Subject: Arc welding robot for our frame and bracket lines

We build steel frames and brackets and want to replace hand MIG/MAG welding in our cells. Please design a floor-mounted, six-axis arc welding robot arm. We expect to take 300 a year. It should be a middle-priced machine: sound and repairable, without luxury.

It has to carry 6 kg at the tool and reach 1,432 mm from the base axis to the wrist centre. The three main axes should manage 150°/s or more, the wrist axes 280°/s. The base must swing through at least 280° in all, and the wrist must bend 110° each way. Repeatability of ±0.1 mm is enough for our seams.

Our parts sit in tight fixtures. On the present machines the torch cable catches on clamps, and that must stop. There is no floor space for wire equipment either, so the robot carries its own feeder and a standard spool, 300 mm across, 100 mm wide, with a 52 mm bore.

Our torch bolts to an ISO 9409-1-100-6-M8 face. Its cable is 19 mm thick, and we weld at 350 A, 60 % duty. The cell floor plates have four M16 anchors on 350 x 330 mm and two 12 mm locating pins on a diagonal: seen from the front, one is 175 mm right of the pattern's centre and 125 mm behind it, the other 175 mm left and 125 mm ahead. The control cabinet and welding source are ours and stand apart. The robot may draw 3.5 kW on average from 220 V.

The hall is dusty, with spatter and fume, so we ask for IP54. We move machines on one crane hook; without wire, the limit is 200 kg. After a month without power the robot must still know where it stands. Now and then somebody drives an axis into its end stop, and that must not cost us a main casting.

**Design reasoning**

**What the brief asks of the joints**

The worst pose is the arm stretched level with torch, feeder and 6 kg. Loads below come from estimated link masses and are still to be tested.

**1. Reach without a cable arch.** The torch cable can arch over the forearm or run through it. An arch is the loop that catches on clamps, so the cable runs from the feeder through J4, the forearm and the wrist. Its narrowest rigid passage is a 21 mm tube, for a 19 mm cable. The links follow: 160 mm from J1 to J2, 605 mm to J3, 220 mm up to the forearm's line and 630 mm along it. 160 + 605 + √(220² + 630²) = 1,432 mm.

**2. Elbow motor at the elbow.** A parallel linkage would let the J3 motor and reducer, 6.9 kg together, stay at the shoulder. That saves at most 6.9 × 9.81 × 0.605 = 41 N m of about 517 at J2, and costs a second link and elbow travel. The motor goes on the joint.

**3. Wrist motors in the forearm.** Concentric shafts through J4 would keep the motors behind the elbow. In the 36 mm bore, two tubes with 3 mm walls and 1 mm gaps leave 20 mm, so no liner fits between the running shaft and a 19 mm cable. Instead both motors lie across the forearm, above the cable, and drive by 9 mm HTD 5M belts on its two flanks. J6 continues through mitres and a spur pair. Its belt passes J5, so the controller must compensate J6 when J5 moves.

**4. Drives.** Repeatability calls for low backlash: cycloidal reducers at J1 to J3, strain wave units at J4 to J6. Each has its own output bearing.

| Axis | Estimated need, N m | Rated / peak, N m | Speed |
|---|---|---|---|
| J1 | acceleration only | 490 / 1,225 | 175°/s |
| J2 | 517 | 600 / 1,500 | 175°/s |
| J3 | 180 | 240 / 612 | 185°/s |
| J4 | 21 | 65 / 195 | 330°/s |
| J5 | 19 (6 kg at the flange face) | 22 / 43 | 360°/s |
| J6 | 6 (6 kg, 100 mm off axis) | 27 / 50 | 600°/s |

At J1 the motor could give 6.4 × 32.54 × 81/25 = 675 N m, so the reducer governs. The stretched arm and the motor's rotor hold about 400 J at full speed (3.05 rad/s), which is 86 kg m²; peak torque reaches that speed in 0.21 s. J2 and J5 work closest to their ratings, at 86 %. The J1 bearing also carries about 630 N m of static tilt, to be confirmed with its supplier.

**5. Iron below, aluminium above.** Mass in the base is harmless, so base and turret are grey and ductile iron. Two 10 mm webs inside the turret carry the shoulder's moment into the J1 hub. The links above are hollow A356, hardened to T6: as cast it yields at about 85 MPa, and the seats of the J2 and J5 stops see 80 and 120. The lower arm casting weighs about 10 kg; in iron with the same walls it would weigh 26 kg and bring J2 to about 565 of its 600 N m.

**6. Steel rings under the output screws.** At J2 and J3 the torque passes from steel to aluminium by friction. Bare screw heads would crush the casting, so a 5 mm steel ring spreads their load. The M5 output screws at J4 and J5 have no ring yet: a tightening torque that neither crushes the aluminium nor lets the joint slip has to be worked out, or they need rings too.

**7. Stops that bend.** A rigid J1 stop would put the 400 J into the castings. A soft steel post with a 22 mm neck bends at about 590 N m and takes 400 J in 39° (590 × 0.68 rad). J2 has a similar post with a 20 mm neck. Both are changed after an overrun. J3 meets polyurethane buffers on a cast wedge.

With software limits alone, J5 would put about 16 J into the castings (½ × 0.8 kg m² × (6.28 rad/s)², with torch, 6 kg and rotor, estimated). A soft steel post in the fork, straight behind the wrist, meets its flank at 115° both ways. Its 9 mm neck bends at 40 N m and takes the 16 J in 23° (40 × 0.4 rad), while the wrist runs on about 11°, to 126°. The post's seat sees at most 120 MPa, 20 of them from its press fit, and T6 bears 165. The post is pressed in, 0.02 mm wider than its bore; after an overrun it is driven out into the fork, with the left cover off and the J5 belt slack.

**8. Cables that twist slowly.** Under the base deck the harness lies in a free loop of 126 mm radius, then rises through a 44 mm tube in J1. More than 0.92 m of each lead shares the 165° turn, under 180° a metre. Up the arm it runs in a 34 mm sleeve. The welding cable lies beside it in free air: 350 A × √0.6 = 271 A rms, against 355 A allowed. Behind J4 the wrist leads lie in a spiral that winds and opens. In the forearm the torch cable has a bow for J5.

**9. Grease in, dust out.** Covers lie on gaskets. The three large grease rooms have O-rings and blind screw holes. Two hoses bring the J1 grease ports to the outside of the drum.

**10. Lifting and memory.** One M12 eye bolt, rated 340 kg, is screwed into a boss on the elbow for lifting. It stands above the centre of gravity when J1 is at 0, the lower arm 15° back, the forearm level and the spool off. A 4.8 Ah pack feeds the encoder counters 0.2 mA: 24,000 hours. It comes out on its own hatch.

**How the main families are made at 300 a year**

- Links and belt covers: sand castings. The volume repays patterns but not metal dies. Most of their drawn faces lean 1.2° or 1.5° (3° on the covers), and the links have 3 mm of stock on machined faces.
- Turret hood, cable box, J4 cover: injection-moulded PC-ABS, 3 mm walls, 1° draft.
- Brackets, caps, panels, clamp rings: laser-cut steel, bent where needed.
- Shafts, trunnion, tool flange, stops: turned. Gears: hobbed, case-hardened, located on ground bores or journals.
- Motor plates, J4 plate, J6 seat: milled 6061.
- Bought: motors with brakes and absolute encoders, reducers, belts, pulleys, mitres, bearings, seals, connectors, feeder, torch.

**Order of assembly**

1. Put the J1 stop in the base. On the bench, fit the J1 reducer with its centre gear into the turret.
2. Lower the turret, bolt it from below, then add cable tube and J1 motor.
3. Fit the J2 reducer, lower arm, clamp ring and J2 motor.
4. Build the elbow with its J3 reducer and J4 drive; bolt it to the arm, then add the J3 motor.
5. Fit the J4 liner and forearm; pass the wrist leads, then the guide tube.
6. Draw the J5 stop into the fork with an M6 screw, then put the wrist in; add J5 reducer, trunnion, J6 gearing and flange.
7. Fit the wrist motors and tension the belts by sliding them in their slots.
8. Pull in the harness, grease, close the covers; add feeder, spool holder and torch.

For service, each motor lead runs unbroken from base socket to motor plug, and the sleeve and its fitting divide, so a lead is changed with its motor plug on.

**Check against the brief**

- Payload 6 kg: met by estimate on every axis with its centre at the flange face; J5's reserve of 3 N m lets it lie at most 50 mm further out. To be tested.
- Reach: met, 1,432 mm.
- Speed: met; slowest main axis 175°/s, slowest wrist axis 330°/s.
- Base swing: met, 330°. Wrist bend: met by the joint, 112° each way. The torch cable is to be tested there and at the 126° that an overrun reaches, as at 130° up its bow would use 558 of its 570 mm.
- Repeatability ±0.1 mm: to be tested.
- Cable catching: missed under the forearm, to be tested elsewhere. The arch is gone, but with the wrist bent 80° down the torch cable's bow hangs about 30 mm below the forearm. A smooth tray must close the underside round the bow; its depth has to be worked out for the straight wrist too, where the bow may hang lower, and it may take only 2° of the downward bend, as the joint has 112° and 110° are asked. The sleeve and welding cable still loop outside the shoulder and elbow.
- Feeder, spool, torch face and floor plate: met. The feeder rides on the elbow. The spool's hub is 50 mm thick and 102 mm long, inside a 330 mm guard. The flange has six M8 on 100 mm, and the foot has 18 mm holes on 350 x 330 mm and 12 mm holes where the two pins stand.
- Wire from spool to feeder: missed. The sleeve's clamps have an eye for its conduit, but the conduit's slack at J2 and J3 and its lead-in from the spool have to be worked out.
- 350 A at 60 %: to be tested. The welding cable has a reserve in free air, but it also runs enclosed through the base and the J1 tube, as the torch cable does through J4 and the wrist.
- 220 V, 3.5 kW average: to be tested; the motors' ratings add up to 5.75 kW.
- IP54: missed as drawn. The base is open below, and a 1 mm gap round the torch cable leads from the open forearm through the guide tube into the J4 cover. The base needs a seal on the floor plate and the tube a wiper; then to be tested.
- Mass under 200 kg: met by estimate. The budget is 157 kg, but the heavy base and turret may bring it to 176 kg. Weigh the first one.
- One hook: met by estimate, in the stated pose only; to be tested.
- A month without power: met by calculation.
- Overruns: not yet shown at J1, where the post takes the 400 J by calculation, but the stress in its grey iron socket has to be worked out. To be tested at J2, where the bending post lets the arm swing on to within about 3 mm of the turret, and at J3, where the buffer is changed and the castings are inspected afterwards. To be tested at J5 too: by calculation its post bends before a casting yields, but the J5 reducer then sees about 82 N m against its peak of 43, which its supplier has to confirm. Met at J4 and J6, which have software limits and no end stop to hit: their 2 × 180° and 2 × 360° already pass every angle, so running on meets no casting. At J4 it can tear the wrist leads, which are then changed.
- Price: not costed; whether it is middle-priced stays open until castings, motors and reducers are quoted.

One more weak spot. The cored wall at the elbow's J3 bore freezes late, so that bore is inspected on the first castings.

I have not yet drawn the forearm's tray, the wire's conduit, the base's seal or the guide tube's wiper, so the model below lacks them. I hold back its release until all four are in.

design.py (build123d, millimetres) builds the pieces and their assembly, and ends with product, the parts list, where each made piece names the folder of its shop programs. Its other words: bodies: what moves as one, the first standing still; joins: how the copies of a body hold; joints: a tree, each at 0 in the pose drawn; couples: gears, screws, belts and cables; cables: drawn only; order: each copy with the way it comes from, and how far; show: about six seconds of the product at work; stands: false if it is held, hung or bolted down; mounted: what a wall, door or bench holds; yearly: how many are made in a year; spec: the ratings, loads, sizes and flows of such a product; drives: what moves each axis; tools: tool points with their payload. Part 1 of 5:

FILE: design.py
"""Six-axis hollow-wrist arc welding robot: 6 kg payload, 1432 mm reach."""
import math
from bisect import bisect
from collections import namedtuple
from functools import cache
from itertools import accumulate

from build123d import *


# ---------------------------------------------------------------- axes and pose
SHOULDER_OUT, SHOULDER_UP = 160, 420  # J2 from J1 and from the floor
ARM_LENGTH = 605  # J2 to J3
ELBOW_RISE = 220  # J3 to the forearm's line
FOREARM_LENGTH = 630  # along that line to the wrist centre
FLANGE_OUT = 140  # wrist centre to the tool flange
LEAN, RISE, BEND = 31, 30, 80  # lower arm back from upright, forearm up from level, wrist down from straight

# Each link is drawn in its own frame: -y forward, z up, x along the J2, J3 and J5 axes.
GROUND = Location()
ARM = Pos(0, -SHOULDER_OUT, SHOULDER_UP) * Rot(-LEAN, 0, 0)
ELBOW = ARM * Pos(0, 0, ARM_LENGTH) * Rot(LEAN - RISE, 0, 0)
FOREARM = ELBOW * Pos(0, 0, ELBOW_RISE)
WRIST = FOREARM * Pos(0, -FOREARM_LENGTH, 0) * Rot(BEND, 0, 0)

# ---------------------------------------------------------------- shop standards
PITCH = {3: 0.5, 4: 0.7, 5: 0.8, 6: 1, 8: 1.25, 10: 1.5, 12: 1.75}  # ISO 261 coarse
CLEAR = {3: 3.4, 4: 4.5, 5: 5.5, 6: 6.6, 8: 9, 10: 11}  # ISO 273 medium
CORE = {3: 2.5, 4: 3.3, 5: 4.2, 6: 5, 8: 6.8, 10: 8.5, 12: 10.2}  # tap drills
HEAD = {3: (5.5, 2.5), 4: (7, 3), 5: (8.5, 4), 6: (10, 5), 8: (13, 6), 10: (16, 8)}  # ISO 4762: head and key
SPOT = {3: 6.5, 4: 8, 5: 10, 6: 11, 8: 15, 10: 18}  # counterbores
PLAY, PRESS, BOND = 0.04, 0.01, 0.02  # off a spigot; onto a bearing's journal, k5; round its outer ring, H7, which slides to its place and is bonded there
KEY_SEAT, KEYWAY = {3: 1.8, 5: 3}, {3: 1.4, 5: 2.3, 6: 2.8}  # DIN 6885: depth in the shaft and in the hub
SEAL_FREE, SEAL_T = 1, 0.8  # the gaskets of the covers, as cut and as squeezed
LEAD, SEAL_LEAD = 0.5, 20  # lead-in chamfers; degrees of the cone over which a lip seal is entered, DIN 3760
DRAFT, BLEND = 1.2, 8  # sand castings
STOCK = 3  # on cast faces that are machined
FOOTED = (Align.CENTER, Align.CENTER, Align.MIN)

# A face is a plane whose z points out of the metal; depths go into it.
Holes = namedtuple("Holes", "face points size depth kind sink", defaults=(0,))  # kind: "tap", "through tap", "clear", "plain", "ream", "pin" (reamed to its floor); sink: depth of a counterbore
Seat = namedtuple("Seat", "face steps")  # a stepped bore: (diameter, depth of its floor), widest first
Groove = namedtuple("Groove", "face middle width depth")  # for an O-ring, round a bore; middle: a diameter
Washer = namedtuple("Washer", "od bore thickness")
HEAVY_WASHER = {4: Washer(12, 4.3, 1.6), 5: Washer(15, 5.3, 2)}  # DIN 7349: they bridge the slots in which the belts are tensioned


def left(x, y=0, z=0):
    return Plane((x, y, z), (0, -1, 0), (-1, 0, 0))


def right(x, y=0, z=0):
    return Plane((x, y, z), (0, 1, 0), (1, 0, 0))


def front(y, x=0, z=0):
    return Plane((x, y, z), (1, 0, 0), (0, -1, 0))


def back(y, x=0, z=0):
    return Plane((x, y, z), (-1, 0, 0), (0, 1, 0))


def top(z, x=0, y=0):
    return Plane((x, y, z), (1, 0, 0), (0, 0, 1))


def under(z, x=0, y=0):
    return Plane((x, y, z), (1, 0, 0), (0, 0, -1))


def polar(r, degrees):
    return r * math.cos(math.radians(degrees)), r * math.sin(math.radians(degrees))


def ring(d, count, start=0):
    return tuple(polar(d / 2, start + 360 * k / count) for k in range(count))


def grid(dx, dy, x=0, y=0):
    return tuple((x + i * dx / 2, y + j * dy / 2) for i, j in ((1, 1), (-1, 1), (-1, -1), (1, -1)))


def flipped(points):
    """The same points, seen from the other side."""
    return tuple((-u, v) for u, v in points)


def zero_mark(face):
    """At the home pose the two marks of a joint stand side by side, and a gauge's pins drop into both."""
    return Holes(face, ((0, 0),), 4, 6, "pin")


def pad(u0, u1, v0, v1, r):
    """A rounded rectangle, as the circles (u, v, radius) that its outline wraps anticlockwise."""
    return ((u1 - r, v0 + r, r), (u1 - r, v1 - r, r), (u0 + r, v1 - r, r), (u0 + r, v0 + r, r))


def wrap(circles, grow=0):
    """The outline that wraps circles (u, v, radius) anticlockwise, as arcs (start, middle, end, centre) joined by tangents."""
    circles = [(u, v, r + grow) for u, v, r in circles]
    normals = [math.atan2(v2 - v1, u2 - u1) - math.acos((r1 - r2) / math.hypot(u2 - u1, v2 - v1)) for (u1, v1, r1), (u2, v2, r2) in zip(circles, circles[1:] + circles[:1])]
    arcs = []
    for k, (u, v, r) in enumerate(circles):
        first, sweep = normals[k - 1], (normals[k] - normals[k - 1]) % math.tau
        arcs.append((*((u + r * math.cos(first + f * sweep), v + r * math.sin(first + f * sweep)) for f in (0, 0.5, 1)), (u, v)))
    return arcs


def outline(circles, face=Plane.XY, grow=0):
    """A sketch of that outline on a face."""
    arcs = wrap(circles, grow)
    with BuildSketch(face) as sketch:
        with BuildLine():
            for (a, middle, b, _), (c, *_) in zip(arcs, arcs[1:] + arcs[:1]):
                ThreePointArc(a, middle, b)
                Line(b, c)
        make_face()
    return sketch.sketch


def along(circles, grow, count, first):
    """Evenly spaced points on an outline; the first lies so far from its start."""
    arcs = wrap(circles, grow)
    wire = Wire([e for (a, middle, b, _), (c, *_) in zip(arcs, arcs[1:] + arcs[:1]) for e in (Edge.make_three_point_arc(a, middle, b), Edge.make_line(b, c))])
    return tuple((round(p.X, 1), round(p.Y, 1)) for p in (wire @ ((first / wire.length + k / count) % 1) for k in range(count)))


def belt_centres(pitch, teeth, n1, n2):
    """The distance between two pulleys that an endless belt of so many teeth gives."""
    r1, r2, c = n1 * pitch / math.tau, n2 * pitch / math.tau, pitch * teeth / 2
    for _ in range(20):
        a = math.asin((r1 - r2) / c)
        c = (pitch * teeth - r1 * (math.pi + 2 * a) - r2 * (math.pi - 2 * a)) / (2 * math.cos(a))
    return c


# ---------------------------------------------------------------- bought drives
# AC servos of the usual frames, 3000 rpm rated and 4500 at most: flange face on z = 0, flat and with four plain holes; shaft up, sockets on +y. stator, brake, cap: where each section ends behind the flange.
Servo = namedtuple("Servo", "frame spigot spigot_h pcd screw flange shaft shaft_l key stator brake cap cap_d cord")
SERVO_2000 = Servo(130, 110, 5, 145, 8, 12, 22, 57, 6, 132, 178, 212, 84, 2)
SERVO_750 = Servo(80, 70, 3, 90, 6, 10, 19, 35, 6, 76, 128, 158, 70, 1.5)
SERVO_400 = Servo(60, 50, 3, 70, 5, 8, 14, 30, 5, 72, 103, 128, 54, 0)
SERVO_200 = Servo(60, 50, 3, 70, 5, 8, 14, 30, 5, 58, 91, 116, 54, 0)
KEY_PROUD = 2.5  # a key above its shaft, ISO 773

# Reducers: the flange's seat on z = 0, output up, input down. Each has its own output bearing and seal.
Reducer = namedtuple("Reducer", "od flange pcd count screw body depth nose nose_z out out_z out_pcd out_count out_screw shaft bore hub hub_z hub_pcd hub_screw cord")
RV_50C = Reducer(222, 25, 204, 12, 8, 182, 26, 186, 39, 160, 45, 120, 9, 10, 66, 53, 86, 48, 74, 5, 2)
RV_60N = Reducer(183, 24, 168, 16, 8, 153, 28.5, 151, 35, 133, 41, 104, 12, 10, 24, 0, 38, 74, 0, 0, 2)
RV_25N = Reducer(133, 20, 123, 16, 5, 113, 27, 111, 29, 94, 35, 72, 12, 8, 20, 0, 32, 87, 0, 0, 2)
WAVE_32 = Reducer(147, 11, 132, 12, 5, 115, 32.5, 115, 20, 97, 25, 72, 12, 5, 44, 36, 54, 39.5, 45, 4, 0)
WAVE_17 = Reducer(79, 8, 71, 6, 4, 58, 10, 63, 31, 38, 35, 27, 6, 5, 10, 0, 10, 31, 0, 0, 0)
WAVE_25 = Reducer(115, 9, 102, 12, 4, 90, 27.5, 90, 17, 76, 21, 57, 12, 4, 35, 29, 42, 33.5, 35.5, 3, 0)
SHAFT_PROUD, CASE_RING_Z = 1, -9  # a hollow strain wave shaft past its output's face; the O-ring on a cycloidal unit's spigot
RATIO = {"J1": 32.54, "J2": 121, "J3": 126, "J4": 50, "J5": 80, "J6": 30}  # of the reducers alone

Bearing = namedtuple("Bearing", "bore od width")
BEARING_6900, BEARING_6000, BEARING_6810, BEARING_6812 = Bearing(10, 22, 6), Bearing(10, 26, 8), Bearing(50, 65, 7), Bearing(60, 78, 10)
SEAL_50, SEAL_28, SEAL_14 = Bearing(50, 72, 8), Bearing(28, 40, 7), Bearing(14, 22, 4)  # lip seals
SEAL_TIP = {50: 46.4, 28: 25.3}  # where the lead-in cone of each shaft begins, DIN 3760

# HTD 5M belts, 9 wide: teeth of the belt, of the motor's pulley and of the driven one
BELT_PITCH, BELT_WIDTH, BELT_LAND, BELT_BACK, BELT_TOOTH = 5, 9, 0.57, 1.2, 2
# At full speed the J4, J5 and J6 motors turn 4320, 4360 and 4090 rpm, and the mitres 4500.
BELT = {"J4": (71, 28, 44), "J5": (136, 22, 20), "J6": (172, 22, 20)}
SPAN = {j: belt_centres(BELT_PITCH, *BELT[j]) for j in BELT}
PULLEY_HUB, PULLEY_RIM, PULLEY_FACE = 7.5, 1.2, 10.3
PULLEY_LENGTH, PULLEY_MID = PULLEY_HUB + 2 * PULLEY_RIM + PULLEY_FACE, PULLEY_HUB + PULLEY_RIM + PULLEY_FACE / 2

Gear = namedtuple("Gear", "module teeth width backlash")
J1_GEAR, J1_PINION = Gear(2, 81, 12, 0.08), Gear(2, 25, 36, 0.08)
J6_GEAR, J6_PINION = Gear(1, 48, 8, 0.05), Gear(1, 32, 10, 0.05)
MITRE, MITRE_BACK, MITRE_HUB = Gear(1.25, 20, 5, 0.12), 23, 20  # its back from the apex


def out_ring(r):
    return ring(r.out_pcd, r.out_count, 90)


def case_ring(r):
    return ring(r.pcd, r.count, 180 / r.count)


def hub_ring(r):
    return ring(r.hub_pcd, 6)


def motor_ring(m):
    return ring(m.pcd, 4, 45)


def motor_ring_bore(m):
    return m.spigot + 2 * m.cord


def motor_groove(seat, m):
    """In the casting, under a motor's flange: it squeezes its cord by a fifth."""
    width = 2 * m.cord - 1
    return Groove(seat.face, motor_ring_bore(m) - 0.2 * m.cord + width, width, 0.8 * m.cord)


def stop_socket(face, stop):
    """The well in which a post bends, and the bore for its foot."""
    return Seat(face, ((stop.well, stop.sunk), (STOP_FOOT, stop.sunk + STOP_FOOT_L)))


# ---------------------------------------------------------------- base
FOOT, FOOT_T = pad(-200, 200, -190, 190, 22), 18
BASE_R, BASE_H, BASE_WALL = 184, 180, 8
BOX_HALF, BOX_BACK, BOX_H = 135, 245, 160  # the connector box
BASE_FLOOR, BASE_DECK = 92, 104  # under and top side of the deck
J1_OUT = 111  # the J1 reducer's output face
BASE_HUB_R, BASE_HUB_TOP = 90, J1_OUT + 4
BASE_RIB, BASE_RIB_DEEP = 8, 24
TUBE_OD, TUBE_ID, TUBE_FLANGE, TUBE_FLANGE_T = SEAL_50.bore, 44, 76, 5
PANEL_Z, PANEL_W, PANEL_H, PANEL_T, GASKET_T = 82, 246, 140, 5, 1.2
FRAME_T = 18  # the box's wall behind the panel
WINDOW = pad(-105, 105, -52, 52, 12)  # behind the panel
PANEL_POINTS = grid(228, 122) + ((0, 61), (0, -61))
# A stop is a soft steel post whose neck bends before its socket yields; after an overrun it is changed. An M8 screw from behind only keeps it in.
Stop = namedtuple("Stop", "neck free well sunk")  # its neck's diameter and length; the well round the neck's root
STOP_FOOT, STOP_FOOT_L, STOP_ROOT, STOP_WALL = 32, 50, 3, 12
STOP_SLEEVE, STOP_SLEEVE_L, STOP_SLEEVE_GRIP = 4, 22, 0.3  # the polyurethane on its tip: wall, length, and what it is stretched by
J1_STOP, STOP_Y = Stop(22, 42, 40, 12), 206  # it bends at 590 N m, and takes the 400 J of the stretched arm and the rotor at full speed in 39 degrees
STOP_PAD, STOP_FLOOR = BOX_H + 4, 10
ANCHORS = Holes(top(FOOT_T), grid(350, 330), 18, FOOT_T, "plain")  # for M16
ANCHOR_SEAT, ANCHOR_SEAT_R = top(FOOT_T - 2), 17  # spot faces under their washers
FOOT_DOWELS = Holes(top(FOOT_T), ((175, 125), (-175, -125)), 12, FOOT_T, "ream")  # for the floor plate's locating pins
JACKS = Holes(top(FOOT_T), grid(290, 330), 10, FOOT_T, "through tap")  # levelling screws
J1_OUT_SEAT = Seat(top(BASE_HUB_TOP), ((RV_50C.out, BASE_HUB_TOP - J1_OUT), (TUBE_OD, BASE_HUB_TOP - BASE_FLOOR)))
J1_OUT_HOLES = Holes(under(BASE_FLOOR), out_ring(RV_50C), RV_50C.out_screw, J1_OUT - BASE_FLOOR, "clear")
TUBE_CORD = 2
TUBE_SEAL_SEAT = Seat(under(BASE_FLOOR), ((TUBE_OD + 2.7 * TUBE_CORD, 0.8 * TUBE_CORD),))
# Under the deck the harness lies in a free loop from its saddle to the J1 tube, so that J1 twists more than 0.92 m of every lead: 180 degrees a metre at most
LOOP_R, LOOP_START, BUNDLE_Z = 126, 135, 29  # its radius; the saddle's place on it, in degrees; its height
POST_Z, POST_R, SADDLE_SPAN = 62, 8, 64  # posts under the deck for the saddle and the earth
SADDLE_THREADS = Holes(under(POST_Z, *polar(LOOP_R, LOOP_START)).rotated((0, 0, LOOP_START + 180)), ((-SADDLE_SPAN / 2, 0), (SADDLE_SPAN / 2, 0)), 5, 10, "tap")
BASE_EARTH_THREAD = Holes(under(POST_Z, 62, 140), ((0, 0),), 5, 10, "tap")
TUBE_THREADS = Holes(under(BASE_FLOOR), ring(66, 4, 45), 4, 9, "tap")
PANEL_THREADS = Holes(back(BOX_BACK, 0, PANEL_Z), PANEL_POINTS, 5, 11, "tap")
STOP_SOCKET = stop_socket(top(STOP_PAD, 0, STOP_Y), J1_STOP)
STOP_HOLE = Holes(under(STOP_PAD - J1_STOP.sunk - STOP_FOOT_L - STOP_FLOOR - STOCK, 0, STOP_Y), ((0, 0),), 8, STOP_FLOOR + STOCK, "clear", STOCK)
PLUG_D, PLUG_L, PLUG_PITCH = 10, 8, 1  # DIN 906 M10x1
# The J1 grease is flushed from below: two hoses join the ports in the drum to ways through the hub and the reducer's carrier, and the turret's plugs vent it.
PORT_Z, PORT_DEEP, PORT_BOSS_R, GREASE_WAY = 36, 18, 10, 4
BASE_PORTS = tuple(Holes(face, ((0, 0),), PLUG_D, PORT_DEEP, "plug") for face in (front(-BASE_R, 0, PORT_Z), right(BASE_R, 0, PORT_Z)))
GREASE_THREADS = Holes(under(BASE_FLOOR), (polar(44, 90), polar(44, 0)), 6, 8, "tap")
GREASE_WAYS = Holes(GREASE_THREADS.face, GREASE_THREADS.points, GREASE_WAY, J1_OUT - BASE_FLOOR, "plain")
BASE_MARK = zero_mark(left(-BASE_R + 3, 0, BASE_H - 10))._replace(depth=10)

# ---------------------------------------------------------------- turret
TURRET_R, TURRET_Z, TURRET_WALL, TURRET_EDGE = 187, BASE_H + 4, 7, 12
DECK, DECK_T, PLAIN_DECK_T, FRONT_DECK = 250, 16, 9, 284  # the machined rear deck; the cast one ahead of it
DECK_STEP = (-130, -62)  # where the one runs into the other
DECK_FLAT = pad(-240, 240, -44, 240, 40)
J1_SEAT_Z = J1_OUT + RV_50C.out_z
J1_BOSS_R, GEAR_ROOM_R, PINION_ROOM_R, PINION_FLOOR = 113, RV_50C.body / 2 - STOCK, 33, 181
J1_CENTRES, J1_TURN = J1_GEAR.module * (J1_GEAR.teeth + J1_PINION.teeth) / 2, 104
J1_MOTOR = polar(J1_CENTRES, J1_TURN)
BARREL_END = -102  # of both barrels, toward the lower arm
OUT_X = -110  # output faces of J2 and J3
J2_BARREL_R, J2_MOTOR_X, J2_SEAT_X = 104, 15, OUT_X + RV_60N.out_z
SCOOP_R = 89  # round the shoulder motor
COWL_X, COWL_SLANT = 66, (0.52, -0.18)  # the cowl's oblique rim: x on the J2 axis, and its growth along y and z
# rows: height; from and to, forward; from and to, in x; fullness; parting
TURRET_NECK = ((236, 58, 172, -108, 112, 2.4, 0), (275, 60, 184, -102, 92, 2.6, 0), (305, 62, 200, -98, 68, 3, 0), (340, 63, 224, -96, 42, 3.6, 0), (395, 64, 252, -94, 8, 4, 0))
TURRET_NECK_ROOM = ((225, 66, 164, -92, 70, 2.6, -20), (275, 68, 174, -92, 66, 2.6, -20), (305, 70, 190, -89, 44, 3, -20), (350, 73, 218, -87, 0, 3, -20))
LUG_HALF, LUG_IN, LUG_OUT, LUG_LOW, LUG_TOP = 15, 185, 214, 178, 256  # J1 stop lug: it hangs past the base's rim
J2_LUG_TIP, J2_LUG_R, J2_LUG_TURNS = 120, 12, (23, 261)  # J2 stop ribs: the post meets their flanks squarely
# The drum is relieved under the lower arm, which swings on to 147 degrees forward while the J2 post bends
RELIEF_AT, RELIEF_LEAN, RELIEF_R = (-108, -120, 260), 28, 20  # where its side meets its floor; the floor's lean from upright; the radius between the two
# Two webs carry the shoulder's moment from the drum's front into the hub
WEB_X, WEB_T, WEB_BLEND = 52, 10, 3
WEB_REAR, WEB_FRONT, WEB_FOOT, WEB_TOP = -66, -175, J1_SEAT_Z + 2, FRONT_DECK - TURRET_WALL
WEB = ((WEB_REAR, WEB_FOOT), (-94, WEB_FOOT), (-158, TURRET_Z), (WEB_FRONT, TURRET_Z), (WEB_FRONT, WEB_TOP), (-156, WEB_TOP), (WEB_REAR, DECK + 2))  # in y and z: the lower edge rises over the base's rim
SPOOL_X, SPOOL_BOSS_R = 190, 18
SPOOL_POINTS = ((15, 216), (125, 216))
J1_CASE_SEAT = Seat(under(J1_SEAT_Z), ((RV_50C.body + 2 * PLAY, RV_50C.depth + 2),))  # too wide for the boring head, and a milled seat needs more play
J1_CASE_THREADS = Holes(under(J1_SEAT_Z), case_ring(RV_50C), RV_50C.screw, 17, "tap")
J1_MOTOR_SEAT = Seat(top(DECK, *J1_MOTOR), ((SERVO_2000.spigot, SERVO_2000.spigot_h + 1), (2 * PINION_ROOM_R - 4, DECK_T)))
J1_MOTOR_THREADS = Holes(J1_MOTOR_SEAT.face, motor_ring(SERVO_2000), SERVO_2000.screw, 15, "tap")
J1_MOTOR_GROOVE = motor_groove(J1_MOTOR_SEAT, SERVO_2000)
SEAL_Z, J1_BEARING_Z, J1_BEARING_BOSS_R = DECK - DECK_T + 2, 225, 48  # undersides of the lip seal and of the centre gear's upper bearing
DECK_WAY = TUBE_OD + 4
J1_SEAL_SEAT = Seat(under(J1_BEARING_Z), ((BEARING_6812.od + BOND, BEARING_6812.width + 0.5), (SEAL_50.od, SEAL_Z + SEAL_50.width - J1_BEARING_Z), (DECK_WAY, DECK - J1_BEARING_Z)))
J2_CASE_SEAT = Seat(left(BARREL_END, -SHOULDER_OUT, SHOULDER_UP), ((RV_60N.od + 2, J2_SEAT_X - BARREL_END), (RV_60N.body, J2_SEAT_X - BARREL_END + RV_60N.depth + 2)))
J2_CASE_THREADS = Holes(left(J2_SEAT_X, -SHOULDER_OUT, SHOULDER_UP), case_ring(RV_60N), RV_60N.screw, 18, "tap")
MOTOR_WALL, BLIND_BOSS = 16, 7  # behind the J2 and J3 motors; bosses that keep the motors' screw holes out of the grease
J2_MOTOR_SEAT = Seat(right(J2_MOTOR_X, -SHOULDER_OUT, SHOULDER_UP), ((SERVO_2000.spigot, MOTOR_WALL),))
J2_MOTOR_THREADS = Holes(J2_MOTOR_SEAT.face, motor_ring(SERVO_2000), SERVO_2000.screw, 15, "tap")
J2_MOTOR_GROOVE = motor_groove(J2_MOTOR_SEAT, SERVO_2000)
SPOOL_THREADS = Holes(right(SPOOL_X), SPOOL_POINTS, 10, 17, "tap")
HOOD, HOOD_H, HOOD_WALL = pad(-125, 56, -43, 36, 18), 80, 3
HOOD_Y = -3.5
HOOD_POINTS = grid(140, 65, -39, HOOD_Y)
HOOD_THREADS = Holes(top(DECK), HOOD_POINTS, 4, 9.5, "tap")
BRACE_POINTS = ((132, 22), (158, 22))
BRACE_THREADS = Holes(top(DECK), BRACE_POINTS, 6, PLAIN_DECK_T + 3, "through tap")
TURRET_MARKS = (zero_mark(left(-TURRET_R, 0, TURRET_Z + 12))._replace(depth=10), zero_mark(back(J2_BARREL_R - SHOULDER_OUT + 1, -88, SHOULDER_UP - 24))._replace(depth=18))  # J1 and J2
TURRET_PLUGS = (Holes(top(DECK), ((74, -8), (68, 30)), PLUG_D, DECK_T, "plug"), Holes(back(-SHOULDER_OUT + J2_BARREL_R + 2, -32, SHOULDER_UP - 6), ((0, 0),), PLUG_D, 32, "plug"))

# ---------------------------------------------------------------- lower arm
ARM_IN, ARM_OUT, ARM_WALL = -112, -194, 8
ARM_MID = (ARM_IN + ARM_OUT) / 2
ARM_ENDS = dict(start=(98, "z"), end=(80, "z"))
# rows: height; from and to, forward
ARM_ROWS = tuple((*row, ARM_OUT, ARM_IN, 6, ARM_MID) for row in ((-98, -98, 98), (15, -95, 102), (100, -34, 117), (200, -4, 123), (310, 0, 114), (410, -6, 100), (490, -30, 88), (590, -78, 80), (685, -80, 80)))
ARM_BOSS_X, ARM_SEAT_X, ARM_CAP_X, ARM_CAP_T = OUT_X + 4, -128, -197, 2
ARM_HUBS = ((0, RV_60N, 84, 140), (ARM_LENGTH, RV_25N, 67, 106))  # height, reducer, radius of the bosses, window
ARM_OUT_SEATS = tuple(Seat(right(ARM_BOSS_X, 0, z), ((r.out, ARM_BOSS_X - OUT_X),)) for z, r, _, _ in ARM_HUBS)
ARM_OUT_HOLES = tuple(Holes(left(ARM_SEAT_X, 0, z), out_ring(r), r.out_screw, OUT_X - ARM_SEAT_X, "clear") for z, r, _, _ in ARM_HUBS)
CLAMP_RING_T, CLAMP_RING_W = 5, 20  # steel rings that spread the output screws' preload over the aluminium
ARM_CAP_THREADS = tuple(Holes(left(ARM_CAP_X, 0, z), ring(boss + window / 2, 4, 45), 4, 9, "tap") for z, _, boss, window in ARM_HUBS)
PLUG_BOSS_R, PLUG_WELL_R, PLUG_WELL_X = 14, 16, OUT_X - 6  # each hub's grease plug; the cast well behind it
ARM_PLUGS = tuple(Holes(left(ARM_SEAT_X - STOCK, 0, z), ((0, 0),), PLUG_D, PLUG_WELL_X - ARM_SEAT_X + STOCK, "plug") for z, *_ in ARM_HUBS)
SLEEVE_D, SLEEVE_X = 34, ARM_CAP_X - 22
CLAMP_AT, CLAMP_SPAN, CLAMP_W, CLAMP_EYE = ((40, 160), (28, 435)), 54, 26, 40  # forward, height
CLAMP_THREADS = Holes(left(ARM_CAP_X), tuple((f + side * CLAMP_SPAN / 2, z) for f, z in CLAMP_AT for side in (-1, 1)), 5, 10, "tap")
DECK_CLAMP = top(DECK, -145, HOOD_Y).rotated((0, 0, 90))  # the sleeve's first clamp
DECK_CLAMP_THREADS = Holes(DECK_CLAMP, ((-CLAMP_SPAN / 2, 0), (CLAMP_SPAN / 2, 0)), 5, PLAIN_DECK_T + 3, "through tap")
J2_STOP, J2_STOP_AT = Stop(20, 44, 44, 14), polar(121, 112)  # it bends at 440 N m, and takes 320 J in 42 degrees; its socket then sees 80 MPa
J2_STOP_SOCKET = stop_socket(right(OUT_X, *J2_STOP_AT), J2_STOP)
J2_STOP_WALL = OUT_X - J2_STOP.sunk - STOP_FOOT_L - ARM_OUT + 1
J2_STOP_HOLE = Holes(left(ARM_OUT - 1, *J2_STOP_AT), ((0, 0),), 8, J2_STOP_WALL, "clear", J2_STOP_WALL - STOP_FLOOR)
ARM_MARKS = (zero_mark(back(95, ARM_MID, -24)), zero_mark(back(80, ARM_MID, ARM_LENGTH)))  # J2 and J3
GAUGE_THREAD = Holes(right(-114, -98, 64), ((0, 0),), 6, 9, "tap")  # takes the bracket of a dial gauge, when J2 is mastered
# The J3 stop is a wedge, so that the elbow's lug meets the face of each buffer, which stops the loaded forearm from full speed before metal meets
J3_STOP_X, J3_STOP_LOW, J3_STOP_TOP, J3_STOP_R = -81, 478, 520, 4
J3_STOP_ROOT, J3_STOP_BLEND = ARM_IN - 2 * ARM_WALL, 5
J3_STOP_Y, J3_STOP_Z, J3_STOP_W, J3_STOP_LEAN = -5.5, 508, 39, 18  # its middle and width at the buffers; its flanks' lean
J3_STOP = tuple((J3_STOP_Y + side * (J3_STOP_W / 2 + (J3_STOP_Z - z) * math.tan(math.radians(J3_STOP_LEAN)) - J3_STOP_R / math.cos(math.radians(J3_STOP_LEAN))), z, J3_STOP_R)
                for side in (1, -1) for z in (J3_STOP_LOW + J3_STOP_R, J3_STOP_TOP - J3_STOP_R)[::side])
BUFFER_D, BUFFER_H = 25, 20
BUFFER_X = -94
J3_STOP_THREADS = tuple(Holes(top(J3_STOP_Z, BUFFER_X, J3_STOP_Y + side * J3_STOP_W / 2).rotated((side * (J3_STOP_LEAN - 90), DRAFT, 0)), ((0, 0),), 6, 12, "tap") for side in (-1, 1))  # square to the flanks

# ---------------------------------------------------------------- elbow housing
J3_BARREL_R, J3_MOTOR_X, J3_SEAT_X = 81, 20, OUT_X + RV_25N.out_z
J4_OUT = -175  # the J4 reducer's output face
J4_SEAT_Y, J4_NOSE, J4_R, J4_BACK, ELBOW_WALL = J4_OUT + WAVE_32.out_z, -167, 88, 22, 7
LOBE_TURN, LOBE_R, LOBE_FRONT = -27, 53, -124
J4_MOTOR = polar(SPAN["J4"], LOBE_TURN)
EGG = ((0, 0, J4_R - 2), (*J4_MOTOR, LOBE_R))  # the housing's section round the J4 axis and the motor
ELBOW_NECK = ((0, -76, 76, -78, 16, 5, 0), (50, -80, 92, -78, 20, 5, 0), (100, -60, 116, -78, 26, 5, 0), (140, -18, 134, -76, 38, 5, 0), (185, -12, 140, -66, 50, 4, 0))
ELBOW_NECK_ROOM = ((40, -66, 78, -70, 10, 4, -30), (100, -48, 105, -70, 16, 4, -30), (140, -8, 114, -66, 26, 4, -30), (190, 0, 114, -56, 36, 4, -30))
J3_LUG, J3_LUG_X = ((70, 37.5, 8), (99, 46, 8), (28.5, 100, 8), (22.5, 69.5, 8)), -104  # J3 stop lug, forward and up
NECK_RIB, NECK_RIB_X = ((-108, 108, 5), (58, 66, 5)), 31  # runs down the neck's side, over the J3 motor
CABLE_PAD, CABLE_PAD_X, CABLE_BOX_H = pad(22, 142, 108, 200, 24), -92, 54  # forward and up
CABLE_WINDOW = pad(50, 112, 124, 184, 12)
CABLE_BOX_POINTS = ((34, 120), (130, 120), (130, 188), (34, 188))
FEEDER_PAD_Y, FEEDER_POINTS = 86, grid(40, 32, 38, 50)  # above the J3 grease room
J3_CASE_SEAT = Seat(left(BARREL_END), ((2 * J3_BARREL_R - 15, J3_SEAT_X - BARREL_END), (RV_25N.body, J3_SEAT_X - BARREL_END + 21)))
J3_CASE_THREADS = Holes(left(J3_SEAT_X), case_ring(RV_25N), RV_25N.screw, 12, "tap")
J3_MOTOR_SEAT = Seat(right(J3_MOTOR_X), ((SERVO_750.spigot, MOTOR_WALL),))
J3_MOTOR_THREADS = Holes(J3_MOTOR_SEAT.face, motor_ring(SERVO_750), SERVO_750.screw, 12, "tap")
J3_MOTOR_GROOVE = motor_groove(J3_MOTOR_SEAT, SERVO_750)
J4_CASE_SEAT = Seat(front(J4_NOSE, 0, ELBOW_RISE), ((WAVE_32.od + 2, J4_SEAT_Y - J4_NOSE), (WAVE_32.body, J4_SEAT_Y - J4_NOSE + 20)))
J4_CASE_THREADS = Holes(front(J4_SEAT_Y, 0, ELBOW_RISE), case_ring(WAVE_32), WAVE_32.screw, 12, "tap")
PLATE_POINTS = flipped(tuple(polar(J4_R - 9, a) for a in (45, 115, 185, 255)) + tuple((J4_MOTOR[0] + u, J4_MOTOR[1] + v) for u, v in (polar(LOBE_R - 7, a) for a in (LOBE_TURN + 45, LOBE_TURN - 45))))
PLATE_THREADS = Holes(back(J4_BACK, 0, ELBOW_RISE), PLATE_POINTS, 5, 13, "tap")
DOWEL_L, DOWEL_IN = 12, 7
PLATE_DOWEL_HOLES = Holes(PLATE_THREADS.face, ring(2 * (J4_R - 9), 2, 120), 4, DOWEL_IN, "ream")  # they centre the plate's bearing on the reducer
TOOLING_HOLES = Holes(J4_CASE_THREADS.face, ring(WAVE_32.pcd, 3), 5.5, 28, "plain")  # the casting is screwed down through them while its rear is milled
CABLE_BOX_THREADS = Holes(left(CABLE_PAD_X), CABLE_BOX_POINTS, 4, 10, "tap")
HARNESS_AT, LEAD_CLAMP_EARS = (92, 154), ((0, -35), (0, 35))  # the harness enters here, and is gripped
LEAD_CLAMP_THREADS = Holes(left(CABLE_PAD_X, -HARNESS_AT[0], HARNESS_AT[1]), LEAD_CLAMP_EARS, 4, 7, "tap")
ELBOW_EARTH_THREAD = Holes(left(CABLE_PAD_X, -38, HARNESS_AT[1]), ((0, 0),), 5, 10, "tap")
GUIDE_PAD, GUIDE_Z = pad(70, 108, 190, 246, 6), 224  # above the cable box, for the bracket that guides the welding cable
GUIDE_THREADS = Holes(left(CABLE_PAD_X), ((98, GUIDE_Z - 10), (98, GUIDE_Z + 10)), 5, 16, "through tap")
# The robot is hoisted by one M12 eye bolt, DIN 580, plumb over its centre of gravity: J1 at 0, the lower arm 15 degrees back, the forearm level, no spool
EYE_BOSS_R, EYE_THREAD = 17, Holes(top(ELBOW_RISE + J4_R + 8, 0, -80), ((0, 0),), 12, 22, "tap")
FEEDER_THREADS = Holes(back(FEEDER_PAD_Y), FEEDER_POINTS, 6, 12, "tap")
LEAD_SLOT_X, LEAD_SLOT_Y = -36, -73  # its middle, and its floor
LEAD_SLOT = pad(LEAD_SLOT_X - 14, LEAD_SLOT_X + 14, 30, 108, 11)  # the J3 motor's leads come out here
LEAD_HOLE = Holes(front(LEAD_SLOT_Y, LEAD_SLOT_X, 94), ((0, 0),), 25, ELBOW_WALL, "plain")  # the motor's plugs pass it
ELBOW_PLUG = Holes(under(-J3_BARREL_R - 2, -34), ((0, 0),), PLUG_D, 28, "plug")
ELBOW_MARKS = (zero_mark(back(J3_BARREL_R + 1, -90))._replace(depth=10), zero_mark(top(ELBOW_RISE + J4_R - 1, 0, -158)))  # J3 and J4

# ---------------------------------------------------------------- forearm
J5_Y = -FOREARM_LENGTH
SIDE = ((J5_Y, 0, 58), (-216, 10, 28), (-234, 68, 46), (-310, -700, 812))  # the outline of each side, in y and z
FORK_X, FLOOR_X, RIM_X, RIM_W = 63, 70, 80, 8  # inside of the fork; floor and rim of the belt rooms
COVER_X, COVER_WALL, COVER_EDGE = 115, 4, 14
BRIDGE_END, BRIDGE_T = -470, 6
ROOT_R, ROOT_BACK, ROOT_FRONT = 80, J4_OUT + 4, -188
# rows: y; from and to, up; from and to, in x; fullness; parting
CHIN = ((-440, -28, 30, -72, 72, 6, 0), (-340, -30, 40, -73, 73, 5, 0), (-270, -48, 55, -74, 74, 3.6, 0), (-220, -70, 70, -76, 76, 2.5, 0), (-178, -76, 76, -77, 77, 2, 0))
SLOT_END, SLOT_R = -216, 45  # the round end of the open underside
COVER_POINTS = along(SIDE, -6, 10, 82)
COVER_LUG, COVER_NOTCH = 4, 10  # under the cover screws' heads; the notches that they lie in
BELT_TURN = {"J5": 10.5, "J6": 8.5}  # each belt's slope from the J5 axis to its motor
WRIST_MOTOR = {j: (J5_Y + polar(SPAN[j], BELT_TURN[j])[0], polar(SPAN[j], BELT_TURN[j])[1]) for j in BELT_TURN}
MOTOR_PLATE, MOTOR_PLATE_T, MOTOR_PLATE_SLOTS, SLIDE = pad(-48, 48, -49, 32, 6), 8, grid(80, 52), 4  # its screws lie beside the belt
MOTOR_PAD = tuple((u + math.copysign(SLIDE / 2, u), v, r + 0.5) for u, v, r in MOTOR_PLATE)
MOTOR_WINDOW = pad(-33, 33, -46, 31.5, 9)
LINER_OD, LINER_ID, LINER_FLANGE, LINER_FLANGE_T = 35, 32, 60, 2.5
GUIDE_TUBE_OD, GUIDE_TUBE_ID, GUIDE_TUBE_PROUD, TORCH_LANE = 23, 21, 9, -3  # inside the liner it parts the torch cable from the wrist's leads; how far it stands out at each end; its middle
LINER_SHIM = Bearing(48, LINER_FLANGE, 1.5)  # DIN 988: holds the liner's flange off the turning shaft
LINER_Y = J4_OUT - LINER_SHIM.width
ROOT_SEAT = Seat(back(ROOT_BACK), ((WAVE_32.out, ROOT_BACK - J4_OUT), (LINER_FLANGE, ROOT_BACK - LINER_Y + LINER_FLANGE_T), (52, ROOT_BACK - ROOT_FRONT)))
ROOT_HOLES = Holes(front(ROOT_FRONT), out_ring(WAVE_32), WAVE_32.out_screw, J4_OUT - ROOT_FRONT, "clear")
J5_CASE_SEAT = Seat(left(-FLOOR_X, J5_Y), ((WAVE_17.nose, FLOOR_X - FORK_X),))
J5_CASE_THREADS = Holes(J5_CASE_SEAT.face, case_ring(WAVE_17), WAVE_17.screw, FLOOR_X - FORK_X, "through tap")
EAR_X, EAR_R = 76, 46  # the boss of the support bearing
J5_BEARING_SEAT = Seat(right(EAR_X, J5_Y), ((BEARING_6812.od + BOND, EAR_X - FORK_X),))
COVER_THREADS = (Holes(right(RIM_X), COVER_POINTS, 4, 10, "tap"), Holes(left(-RIM_X), flipped(COVER_POINTS), 4, 10, "tap"))
MOTOR_FACE = {"J5": left(-FLOOR_X, *WRIST_MOTOR["J5"]).rotated((BELT_TURN["J5"], 0, 0)), "J6": right(FLOOR_X, *WRIST_MOTOR["J6"]).rotated((BELT_TURN["J6"], 0, 0))}
MOTOR_PLATE_THREADS = {j: Holes(face, MOTOR_PLATE_SLOTS, 4, FLOOR_X - FORK_X, "through tap") for j, face in MOTOR_FACE.items()}
FOREARM_MARKS = (zero_mark(top(ROOT_R - 1, 0, ROOT_BACK - 8)), zero_mark(under(-59, -FLOOR_X, J5_Y)))  # J4 and J5
HOLD_DOWN = ((-540, 20), (-250, 56))  # the casting is screwed down here while its sides are milled; the rear screw passes the J6 motor's window. Plugs then shut the holes
FOREARM_PLUGS = (Holes(left(-FLOOR_X - 2), flipped(HOLD_DOWN), PLUG_D, FLOOR_X + 2 - FORK_X, "plug"), Holes(right(FLOOR_X + 2), HOLD_DOWN[:1], PLUG_D, FLOOR_X + 2 - FORK_X, "plug"))
# The J5 stop is a soft steel post, pressed into the fork's left side straight behind the J5 axis: the wrist's flank meets its head at 115 degrees both ways. Its neck bends at 40 N m, and takes 16 J in 23 degrees; its seat then sees 120 MPa, with the press fit's own
J5_STOP_AT, J5_STOP_BACK, J5_STOP_BOSS_R = (J5_Y + 72, 0), 1 - RIM_X, 18
J5_STOP_D, J5_STOP_FOOT_L, J5_STOP_NECK, J5_STOP_NECK_L, J5_STOP_HEAD_L = 24, 12, 9, 19, 12
J5_STOP_PRESS = 0.02  # what its foot is wider than its bore
J5_STOP_HOLE = Holes(left(J5_STOP_BACK, *J5_STOP_AT), ((0, 0),), J5_STOP_D, -J5_STOP_BACK - FORK_X, "ream")

# ---------------------------------------------------------------- wrist
WRIST_X, WRIST_Z, WRIST_END = 60, 58, -76
WRIST_PARTING = -30
WRIST_HEAD = ((WRIST_PARTING, 49), (-7, 47), (16, 42.5), (40, 36), (WRIST_X + STOCK, 33))  # x and radius: it narrows toward the trunnion
WRIST_PLAN = pad(-WRIST_X, WRIST_X, -WRIST_Z, WRIST_Z, 20)
TORCH_CABLE_D, TORCH_CABLE_END = 19, 24  # a 350 A through-arm cable, and its end in the torch. It is pushed in from the flange, led by its 16 mm feeder pin
WRIST_SLOT_X, WRIST_SLOT_Y, WRIST_SLOT_Z = 20, -47, 20  # the torch cable's way
ROOF_R, ROOF_Y = 2.5 * TORCH_CABLE_D, -15  # when the wrist bends up, the cable lies round the roof's curved rear
EYE, EYE_FLARE = ((0, -6, 19.5), (0, 6, 19.5)), 6  # the oval opening in front, at its foot; it widens outward
EYE_FACE = top(WRIST_SLOT_Z - 9, 0, -17).rotated((15, 0, 0))  # and leans toward the tool
J5_OUT_X = -FLOOR_X - WAVE_17.flange + WAVE_17.out_z
J6_SEAT_Y = -104.5
J6_OUT_Y = J6_SEAT_Y - WAVE_25.out_z
J6_CENTRES = J6_GEAR.module * (J6_GEAR.teeth + J6_PINION.teeth) / 2
GEAR_FLOOR = -58
TRUNNION_SPIGOT, TRUNNION_END, CARTRIDGE_OD = 40, 81, 30
WRIST_LINER_OD, WRIST_LINER_ID = SEAL_28.bore, TORCH_CABLE_D + 3
J5_OUT_SEAT = Seat(left(-WRIST_X), ((WAVE_17.nose + 3, WRIST_X + J5_OUT_X - 3), (WAVE_17.out, WRIST_X + J5_OUT_X)))
J5_OUT_HOLES = Holes(right(-WRIST_SLOT_X), out_ring(WAVE_17), WAVE_17.out_screw, -WRIST_SLOT_X - J5_OUT_X, "clear", 10)
TRUNNION_SEAT = Seat(right(WRIST_X), ((TRUNNION_SPIGOT, WRIST_X - WRIST_SLOT_X),))
TRUNNION_THREADS = Holes(right(WRIST_X), ring(49, 4, 45), 4, 11, "tap")
GEAR_ROOM_DEEP = GEAR_FLOOR - WRIST_END
J6_GEAR_ROOM = Seat(front(WRIST_END), ((58, GEAR_ROOM_DEEP), (SEAL_28.od, GEAR_ROOM_DEEP + SEAL_28.width), (WRIST_LINER_OD + 1, WRIST_SLOT_Y - WRIST_END + 1)))
CARTRIDGE_SEAT = Seat(front(GEAR_FLOOR, J6_CENTRES), ((CARTRIDGE_OD, -GEAR_FLOOR - 6),))
CARTRIDGE_THREADS = Holes(CARTRIDGE_SEAT.face, ring(44, 2, 90), 4, 8, "tap")
CARTRIDGE_FLANGE, CARTRIDGE_FLANGE_T = tuple(circle for ear in CARTRIDGE_THREADS.points for circle in ((*ear, 6), (0, 0, 17))), 3
PINION_ROOM = tuple((u, v, r + 0.5) for u, v, r in CARTRIDGE_FLANGE)
J6_SEAT_POINTS, J6_DOWEL_POINTS = grid(92, 88), ((-51, 20), (22, -49))
J6_SEAT_THREADS = Holes(front(WRIST_END), J6_SEAT_POINTS, 5, 12, "tap")
J6_DOWEL_HOLES = Holes(front(WRIST_END), J6_DOWEL_POINTS, 4, DOWEL_IN, "ream")
# Grease goes in at the spur gears, through the pinion's open bearings, and out under the mitres, so that the cross shaft's seal sees no pressure
WRIST_PLUGS = (Holes(under(-42, 36), ((0, 0),), PLUG_D, 24, "plug"), Holes(under(-WRIST_Z - 2, 0, (WRIST_END + GEAR_FLOOR) / 2), ((0, 0),), PLUG_D, 33, "plug"))
WRIST_MARK = zero_mark(under(-50, -45))  # J5


# ================================================================ modelling helpers
def revolved(profile, face=Plane.XY, mode=Mode.ADD, rounds=()):
    """Revolves (radius, height) points about the z of a face. rounds: the corners that are rounded, as (diameter, height, radius)."""
    with BuildSketch(Plane(face.origin, face.x_dir, -face.y_dir)) as sketch:
        Polygon(*profile, align=None)
        for d, z, r in rounds:
            fillet(sketch.vertices().sort_by_distance((d / 2, z))[0], r)
    return revolve(sketch.sketch, Axis(face.origin, face.z_dir), mode=mode)


def stepped(start, steps, lead=LEAD, inside=False, rounds=(), tip=0):
    """(radius, height) points along steps (diameter, end), with every standing edge chamfered but those to be rounded. tip: the diameter that a seal's lead-in cone ends with."""
    way, points, kept = (-1 if inside else 1), [], [corner[:2] for corner in rounds]
    for k, (d, end) in enumerate(steps):
        r, up = d / 2, math.copysign(lead, end - start)
        before, after = ((d, z) in kept or 0 <= j < len(steps) and way * (steps[j][0] - d) > -4 * lead for j, z in ((k - 1, start), (k + 1, end)))
        points += [(r, start)] if before or not lead else [(r - way * lead, start), (r, start + up)]
        points += [(r, end)] if after or not lead else [(r, end - up), (r - way * lead, end)]
        start = end
    if tip:
        points[-2:] = [(r, end - (r - tip / 2) / math.tan(math.radians(SEAL_LEAD))), (tip / 2, end)]
    return points


def turned(start, outside, inside=(), lead=LEAD, rounds=(), tip=0):
    """The half section of a turned piece: steps (diameter, end) along z from start, outside and inside."""
    bore = stepped(start, inside, lead, True, rounds)[::-1] if inside else [(0, outside[-1][1]), (0, start)]
    return stepped(start, outside, lead, False, rounds, tip) + bore


def groove(g):
    inner, outer = (g.middle - g.width) / 2, (g.middle + g.width) / 2
    revolved([(inner, 0), (inner, -g.depth), (outer, -g.depth), (outer, 0)], g.face, Mode.SUBTRACT)


def bore(seat, clear=0.0):
    """Cuts a stepped bore with a lead-in at each mouth; clear: how far it takes the metal away above its face."""
    points, level = [(0, clear), (seat.steps[0][0] / 2 + LEAD, clear)], 0
    for d, depth in seat.steps:
        points += [(d / 2 + LEAD, -level), (d / 2, -level - LEAD), (d / 2, -depth)]
        level = depth
    revolved(list(dict.fromkeys(points)) + [(0, -level)], seat.face, Mode.SUBTRACT)


def pilot_depth(holes):
    """The drill goes three pitches past a blind thread, and 1 mm past a reamer."""
    return holes.depth + (3 * PITCH[holes.size] if holes.kind == "tap" else 1)


def pilot_size(holes):
    return holes.size - 0.2 if holes.kind in ("ream", "pin") else holes.size - PLUG_PITCH if holes.kind == "plug" else CORE[holes.size]


def drill(*patterns):
    """Cuts patterns of holes. Threads are drawn at their major diameter."""
    for h in patterns:
        d = CLEAR[h.size] if h.kind == "clear" else h.size
        with Locations(h.face), Locations(*h.points):
            Cylinder(d / 2, h.depth, align=(Align.CENTER, Align.CENTER, Align.MAX), mode=Mode.SUBTRACT)
            if h.kind in ("tap", "ream"):
                Cylinder(pilot_size(h) / 2, pilot_depth(h), align=(Align.CENTER, Align.CENTER, Align.MAX), mode=Mode.SUBTRACT)
            if h.sink:
                Cylinder(SPOT[h.size] / 2, h.sink, align=(Align.CENTER, Align.CENTER, Align.MAX), mode=Mode.SUBTRACT)


def boss(face, r, length, at=((0, 0),), mode=Mode.ADD, taper=DRAFT):
    """Drafted round bosses that end on a face with radius r, and reach so far back from it."""
    with Locations(face), Locations(*at):
        Cone(r + length * math.tan(math.radians(taper)), r, length, align=(Align.CENTER, Align.CENTER, Align.MAX), mode=mode)


def blend(r):
    """Rounds the corner where what was added last meets the rest."""
    fillet(edges(Select.NEW), r)


def face_off(face, circles, height=12):
    """Machines all that stands above a face, within an outline or a radius."""
    if isinstance(circles, tuple):
        extrude(outline(circles, face), amount=height, dir=face.z_dir, mode=Mode.SUBTRACT)
    else:
        with Locations(face):
            Cylinder(circles, height, align=FOOTED, mode=Mode.SUBTRACT)

def teeth(gear):
    """A sketch of an involute spur gear, 20 degrees, with a tooth on +x."""
    m, pitch = gear.module, gear.module * gear.teeth / 2
    base, root, tip = pitch * math.cos(math.radians(20)), pitch - 1.25 * m, pitch + m

    def half(r):
        angle = math.acos(min(base / r, 1))
        return math.degrees((math.pi * m / 2 - gear.backlash) / (2 * pitch) + math.tan(math.radians(20)) - math.radians(20) - math.tan(angle) + angle)

    radii = [root + (tip - root) * k / 5 for k in range(6)]
    edges, step = [], 360 / gear.teeth
    for a in (k * step for k in range(gear.teeth)):
        edges += [Edge.make_spline([Vector(polar(r, a + way * half(r))) for r in radii]) for way in (-1, 1)]
        edges.append(Edge.make_three_point_arc(polar(tip, a - half(tip)), polar(tip, a), polar(tip, a + half(tip))))
        edges.append(Edge.make_three_point_arc(polar(root, a + half(root)), polar(root, a + step / 2), polar(root, a + step - half(root))))
    return Face(Wire(edges))


def cross_section(x, y0, y1, z0, z1, n, mid, slope, side):
    """The outline across X at x: y0 to y1 wide at height mid, z0 to z1 high. n: 2 an ellipse, 3 full, 6 nearly square; (above, below) if they differ. Both halves lean in from mid by slope, the draft."""
    y, half, edges = (y0 + y1) / 2, (y1 - y0) / 2, []
    for high, power in zip((z1 - mid, z0 - mid), n if isinstance(n, tuple) else (n, n)):
        if abs(high) < 1e-6:
            edges.append(Edge.make_line((x, y1, mid), (x, y0, mid)))
            continue
        lean = min(slope * abs(high), 0.6 * half)
        turns = [k * math.pi / 400 for k in range(401)]
        rise = [abs(math.sin(t)) ** (2 / power) if 0 < k < 400 else 0 for k, t in enumerate(turns)]
        fine = [Vector(x, y + (half - lean * r) * math.copysign(abs(math.cos(t)) ** (2 / power), math.cos(t)), mid + high * r) for t, r in zip(turns, rise)]
        run = [0, *accumulate((b - a).length for a, b in zip(fine, fine[1:]))]
        spots = [(bisect(run, s := run[-1] * k / 12) - 1, s) for k in range(1, 12)]
        points = [fine[0], *(fine[i] + (fine[i + 1] - fine[i]) * ((s - run[i]) / (run[i + 1] - run[i])) for i, s in spots), fine[-1]]
        ways = [Vector(0, -lean, way * high).normalized() * (run[-1] / 12) for way in (1, -1)]
        edges.append(Edge.make_spline(points, ways, parameters=list(range(13)), scale=False))
    return Wire([edges[side < 0], Edge.make_line((x, y0, mid), (x, y1, mid))] if side else edges)


def rounded(s, depth, how):
    """Rows that close the end s over depth: a "dome", a barrel about "y" or "z" (which narrows at its tip, for draft), or "flat" with an edge of that radius."""
    x, y0, y1, z0, z1, n, mid = s
    y, out = (y0 + y1) / 2, []
    for f in (0.12, 0.2, 0.3, 0.4, 0.5, 0.6, 0.7, 0.8, 0.87, 0.93, 0.97, 0.99, 1):
        fy, fz = {"dome": (f, f), "y": (1, f), "z": (f, 1 - (1 - f) ** 4 * 1.3), "flat": (1, 1)}[how]
        edge = abs(depth) * (1 - f) * (how == "flat")
        out.append((x + depth * (1 - math.sqrt(1 - f * f)), y + (y0 - y) * fy + edge, y + (y1 - y) * fy - edge, mid + (z0 - mid) * fz + edge, mid + (z1 - mid) * fz - edge, n, mid))
    return out


def even(rows):
    """Rows at even steps, on curves that pass through the given ones and never overshoot them: a loft through uneven sections bulges."""
    flat = [(*r[:5], *(r[5] if isinstance(r[5], tuple) else (r[5], r[5])), r[6]) for r in rows]
    steps = [math.hypot(b[0] - a[0], max(abs(v - u) for u, v in zip(a[1:5], b[1:5]))) for a, b in zip(flat, flat[1:])]
    rates = [[(v - u) / h for u, v in zip(a, b)] for a, b, h in zip(flat, flat[1:], steps)]
    slopes = [rates[0], *([2 * p * q / (p + q) if p * q > 0 else 0 for p, q in zip(a, b)] for a, b in zip(rates, rates[1:])), rates[-1]]
    out, count = [], min(max(round(sum(steps) / 15), 20), 40)
    for i in range(count):
        s, k = i * sum(steps) / (count - 1), 0
        while k < len(steps) - 1 and s > steps[k]:
            s, k = s - steps[k], k + 1
        t, h = s / steps[k], steps[k]
        r = [(1 + 2 * t) * (1 - t) ** 2 * a + t * (1 - t) ** 2 * h * p + t * t * (3 - 2 * t) * b + t * t * (t - 1) * h * q for a, b, p, q in zip(flat[k], flat[k + 1], slopes[k], slopes[k + 1])]
        out.append((*r[:5], (r[5], r[6]), r[7]))
    return out


def laid(rows, wall, start, end, past):
    rows = [(*r[:5], r[5] if len(r) > 5 else 2.5, r[6] if len(r) > 6 else (r[3] + r[4]) / 2) for r in rows]
    if wall:
        slope = lambda k, i: (rows[min(k + 1, len(rows) - 1)][i] - rows[max(k - 1, 0)][i]) / (rows[min(k + 1, len(rows) - 1)][0] - rows[max(k - 1, 0)][0])
        rows = [(r[0], *(r[i] + wall * math.hypot(1, slope(k, i)) * (1 if i % 2 else -1) for i in range(1, 5)), *r[5:]) for k, r in enumerate(rows)]
    for way, how in ((1, start), (-1, end)):
        first, rest = (rows[0], rows[1:]) if way > 0 else (rows[-1], rows[-2::-1])
        first = (first[0] + way * (wall if how else -past * bool(wall)), *first[1:])
        rows = ((rounded(first, way * max(how[0] - wall, 1), how[1]) if how else [first]) + rest)[::way]
    return even(rows)


def body(rows, wall=0.0, start=None, end=None, side=0, past=1.0, draft=1.5, at=Plane.XY):
    """A smooth solid along X through rows (x, y0, y1, z0, z1, n, mid); n and mid may be left off; mid = z0 (a flat bottom) is for solid bodies with square or dome ends only.
    start, end: (depth, "dome", "y", "z" or "flat") closes that end inside the first or last x, round or with an edge radius, and the next row lies further in than depth; None cuts it square and leaves it open.
    With wall: the room inside, which runs past an open end. side: 1 or -1 gives only what lies above or below mid; a room then reaches 1 past it, so that a half shell is the one less the other. at: where X, Y and Z lie."""
    rows = [(*r[:6], r[6] - side * bool(wall)) for r in laid(rows, wall, start, end, past)]
    near = [(rows[max(k - 1, 0)], rows[min(k + 1, len(rows) - 1)]) for k in range(len(rows))]
    steep = [min(math.hypot(1, max(abs(b[1] - a[1]), abs(b[2] - a[2])) / (b[0] - a[0])), 4) for a, b in near]
    return Solid.make_loft([at * cross_section(*r, math.tan(math.radians(draft)) * s, side) for r, s in zip(rows, steep)])


UPRIGHT = Plane((0, 0, 0), (0, 0, 1), (1, 0, 0))  # rows run up; across is forward; the mould opens along x
LENGTHWISE = Plane((0, 0, 0), (0, 1, 0), (1, 0, 0))  # rows run back; across is up; the mould opens along x


# ================================================================ castings: each has its outside, its cored room, and the machining
SLOPE = math.tan(math.radians(DRAFT))


def cored(seat, step=-1):
    """The diameter that a bore is cast with."""
    return round(seat.steps[step][0]) - 2 * STOCK


def behind(face, depth):
    """A face that looks the other way, so deep in the metal."""
    return Plane(face.origin - face.z_dir * depth, face.x_dir, -face.z_dir)


BOX = pad(-BOX_HALF, BOX_HALF, 60, BOX_BACK - 4, 16)


@cache
def base_outside():
    with BuildPart() as base:
        boss(top(BASE_H + STOCK).rotated((0, 0, -90)), BASE_R - (BASE_H - FOOT_T) * SLOPE, BASE_H + 2 * STOCK)  # the drum
        with BuildPart() as box:
            extrude(outline(BOX, top(-STOCK)), amount=BOX_H + STOCK, taper=DRAFT)
            fillet(box.faces().sort_by(Axis.Z)[-1].edges(), 6)
        fillet([e for e in base.edges(Select.NEW) if e.center().Z > 0], BLEND)
        with BuildPart() as foot:
            extrude(outline(FOOT, top(-STOCK)), amount=FOOT_T + STOCK, taper=DRAFT)
            fillet(foot.faces().sort_by(Axis.Z)[-1].edges(), 3)
        revolved([(0, 10), (BASE_R + 2.5, 10), (BASE_R + 2, FOOT_T + 1), (BASE_R - 2, FOOT_T + 7), (0, FOOT_T + 7)])  # a cove round the drum
        boss(STOP_SOCKET.face.offset(STOCK), J1_STOP.well / 2 + 2, 12)
        blend(3)
        revolved([(0, BASE_HUB_TOP + STOCK), (BASE_HUB_R, BASE_HUB_TOP + STOCK), (BASE_HUB_R + 8, BASE_DECK), (BASE_R - BASE_WALL - 6, BASE_DECK), (BASE_R - BASE_WALL - 3, BASE_DECK + 6),
                  (BASE_R - BASE_WALL - 1, BASE_H + 10), (0, BASE_H + 10)], mode=Mode.SUBTRACT)  # the tub in which the J1 reducer stands
    return base.part


@cache
def base_frame():
    """The flat frame that the connector panel lies on."""
    with BuildPart() as frame:
        extrude(outline(pad(-PANEL_W / 2, PANEL_W / 2, -PANEL_H / 2, PANEL_H / 2, 8), back(BOX_BACK, 0, PANEL_Z)), amount=-FRAME_T)
    return frame.part
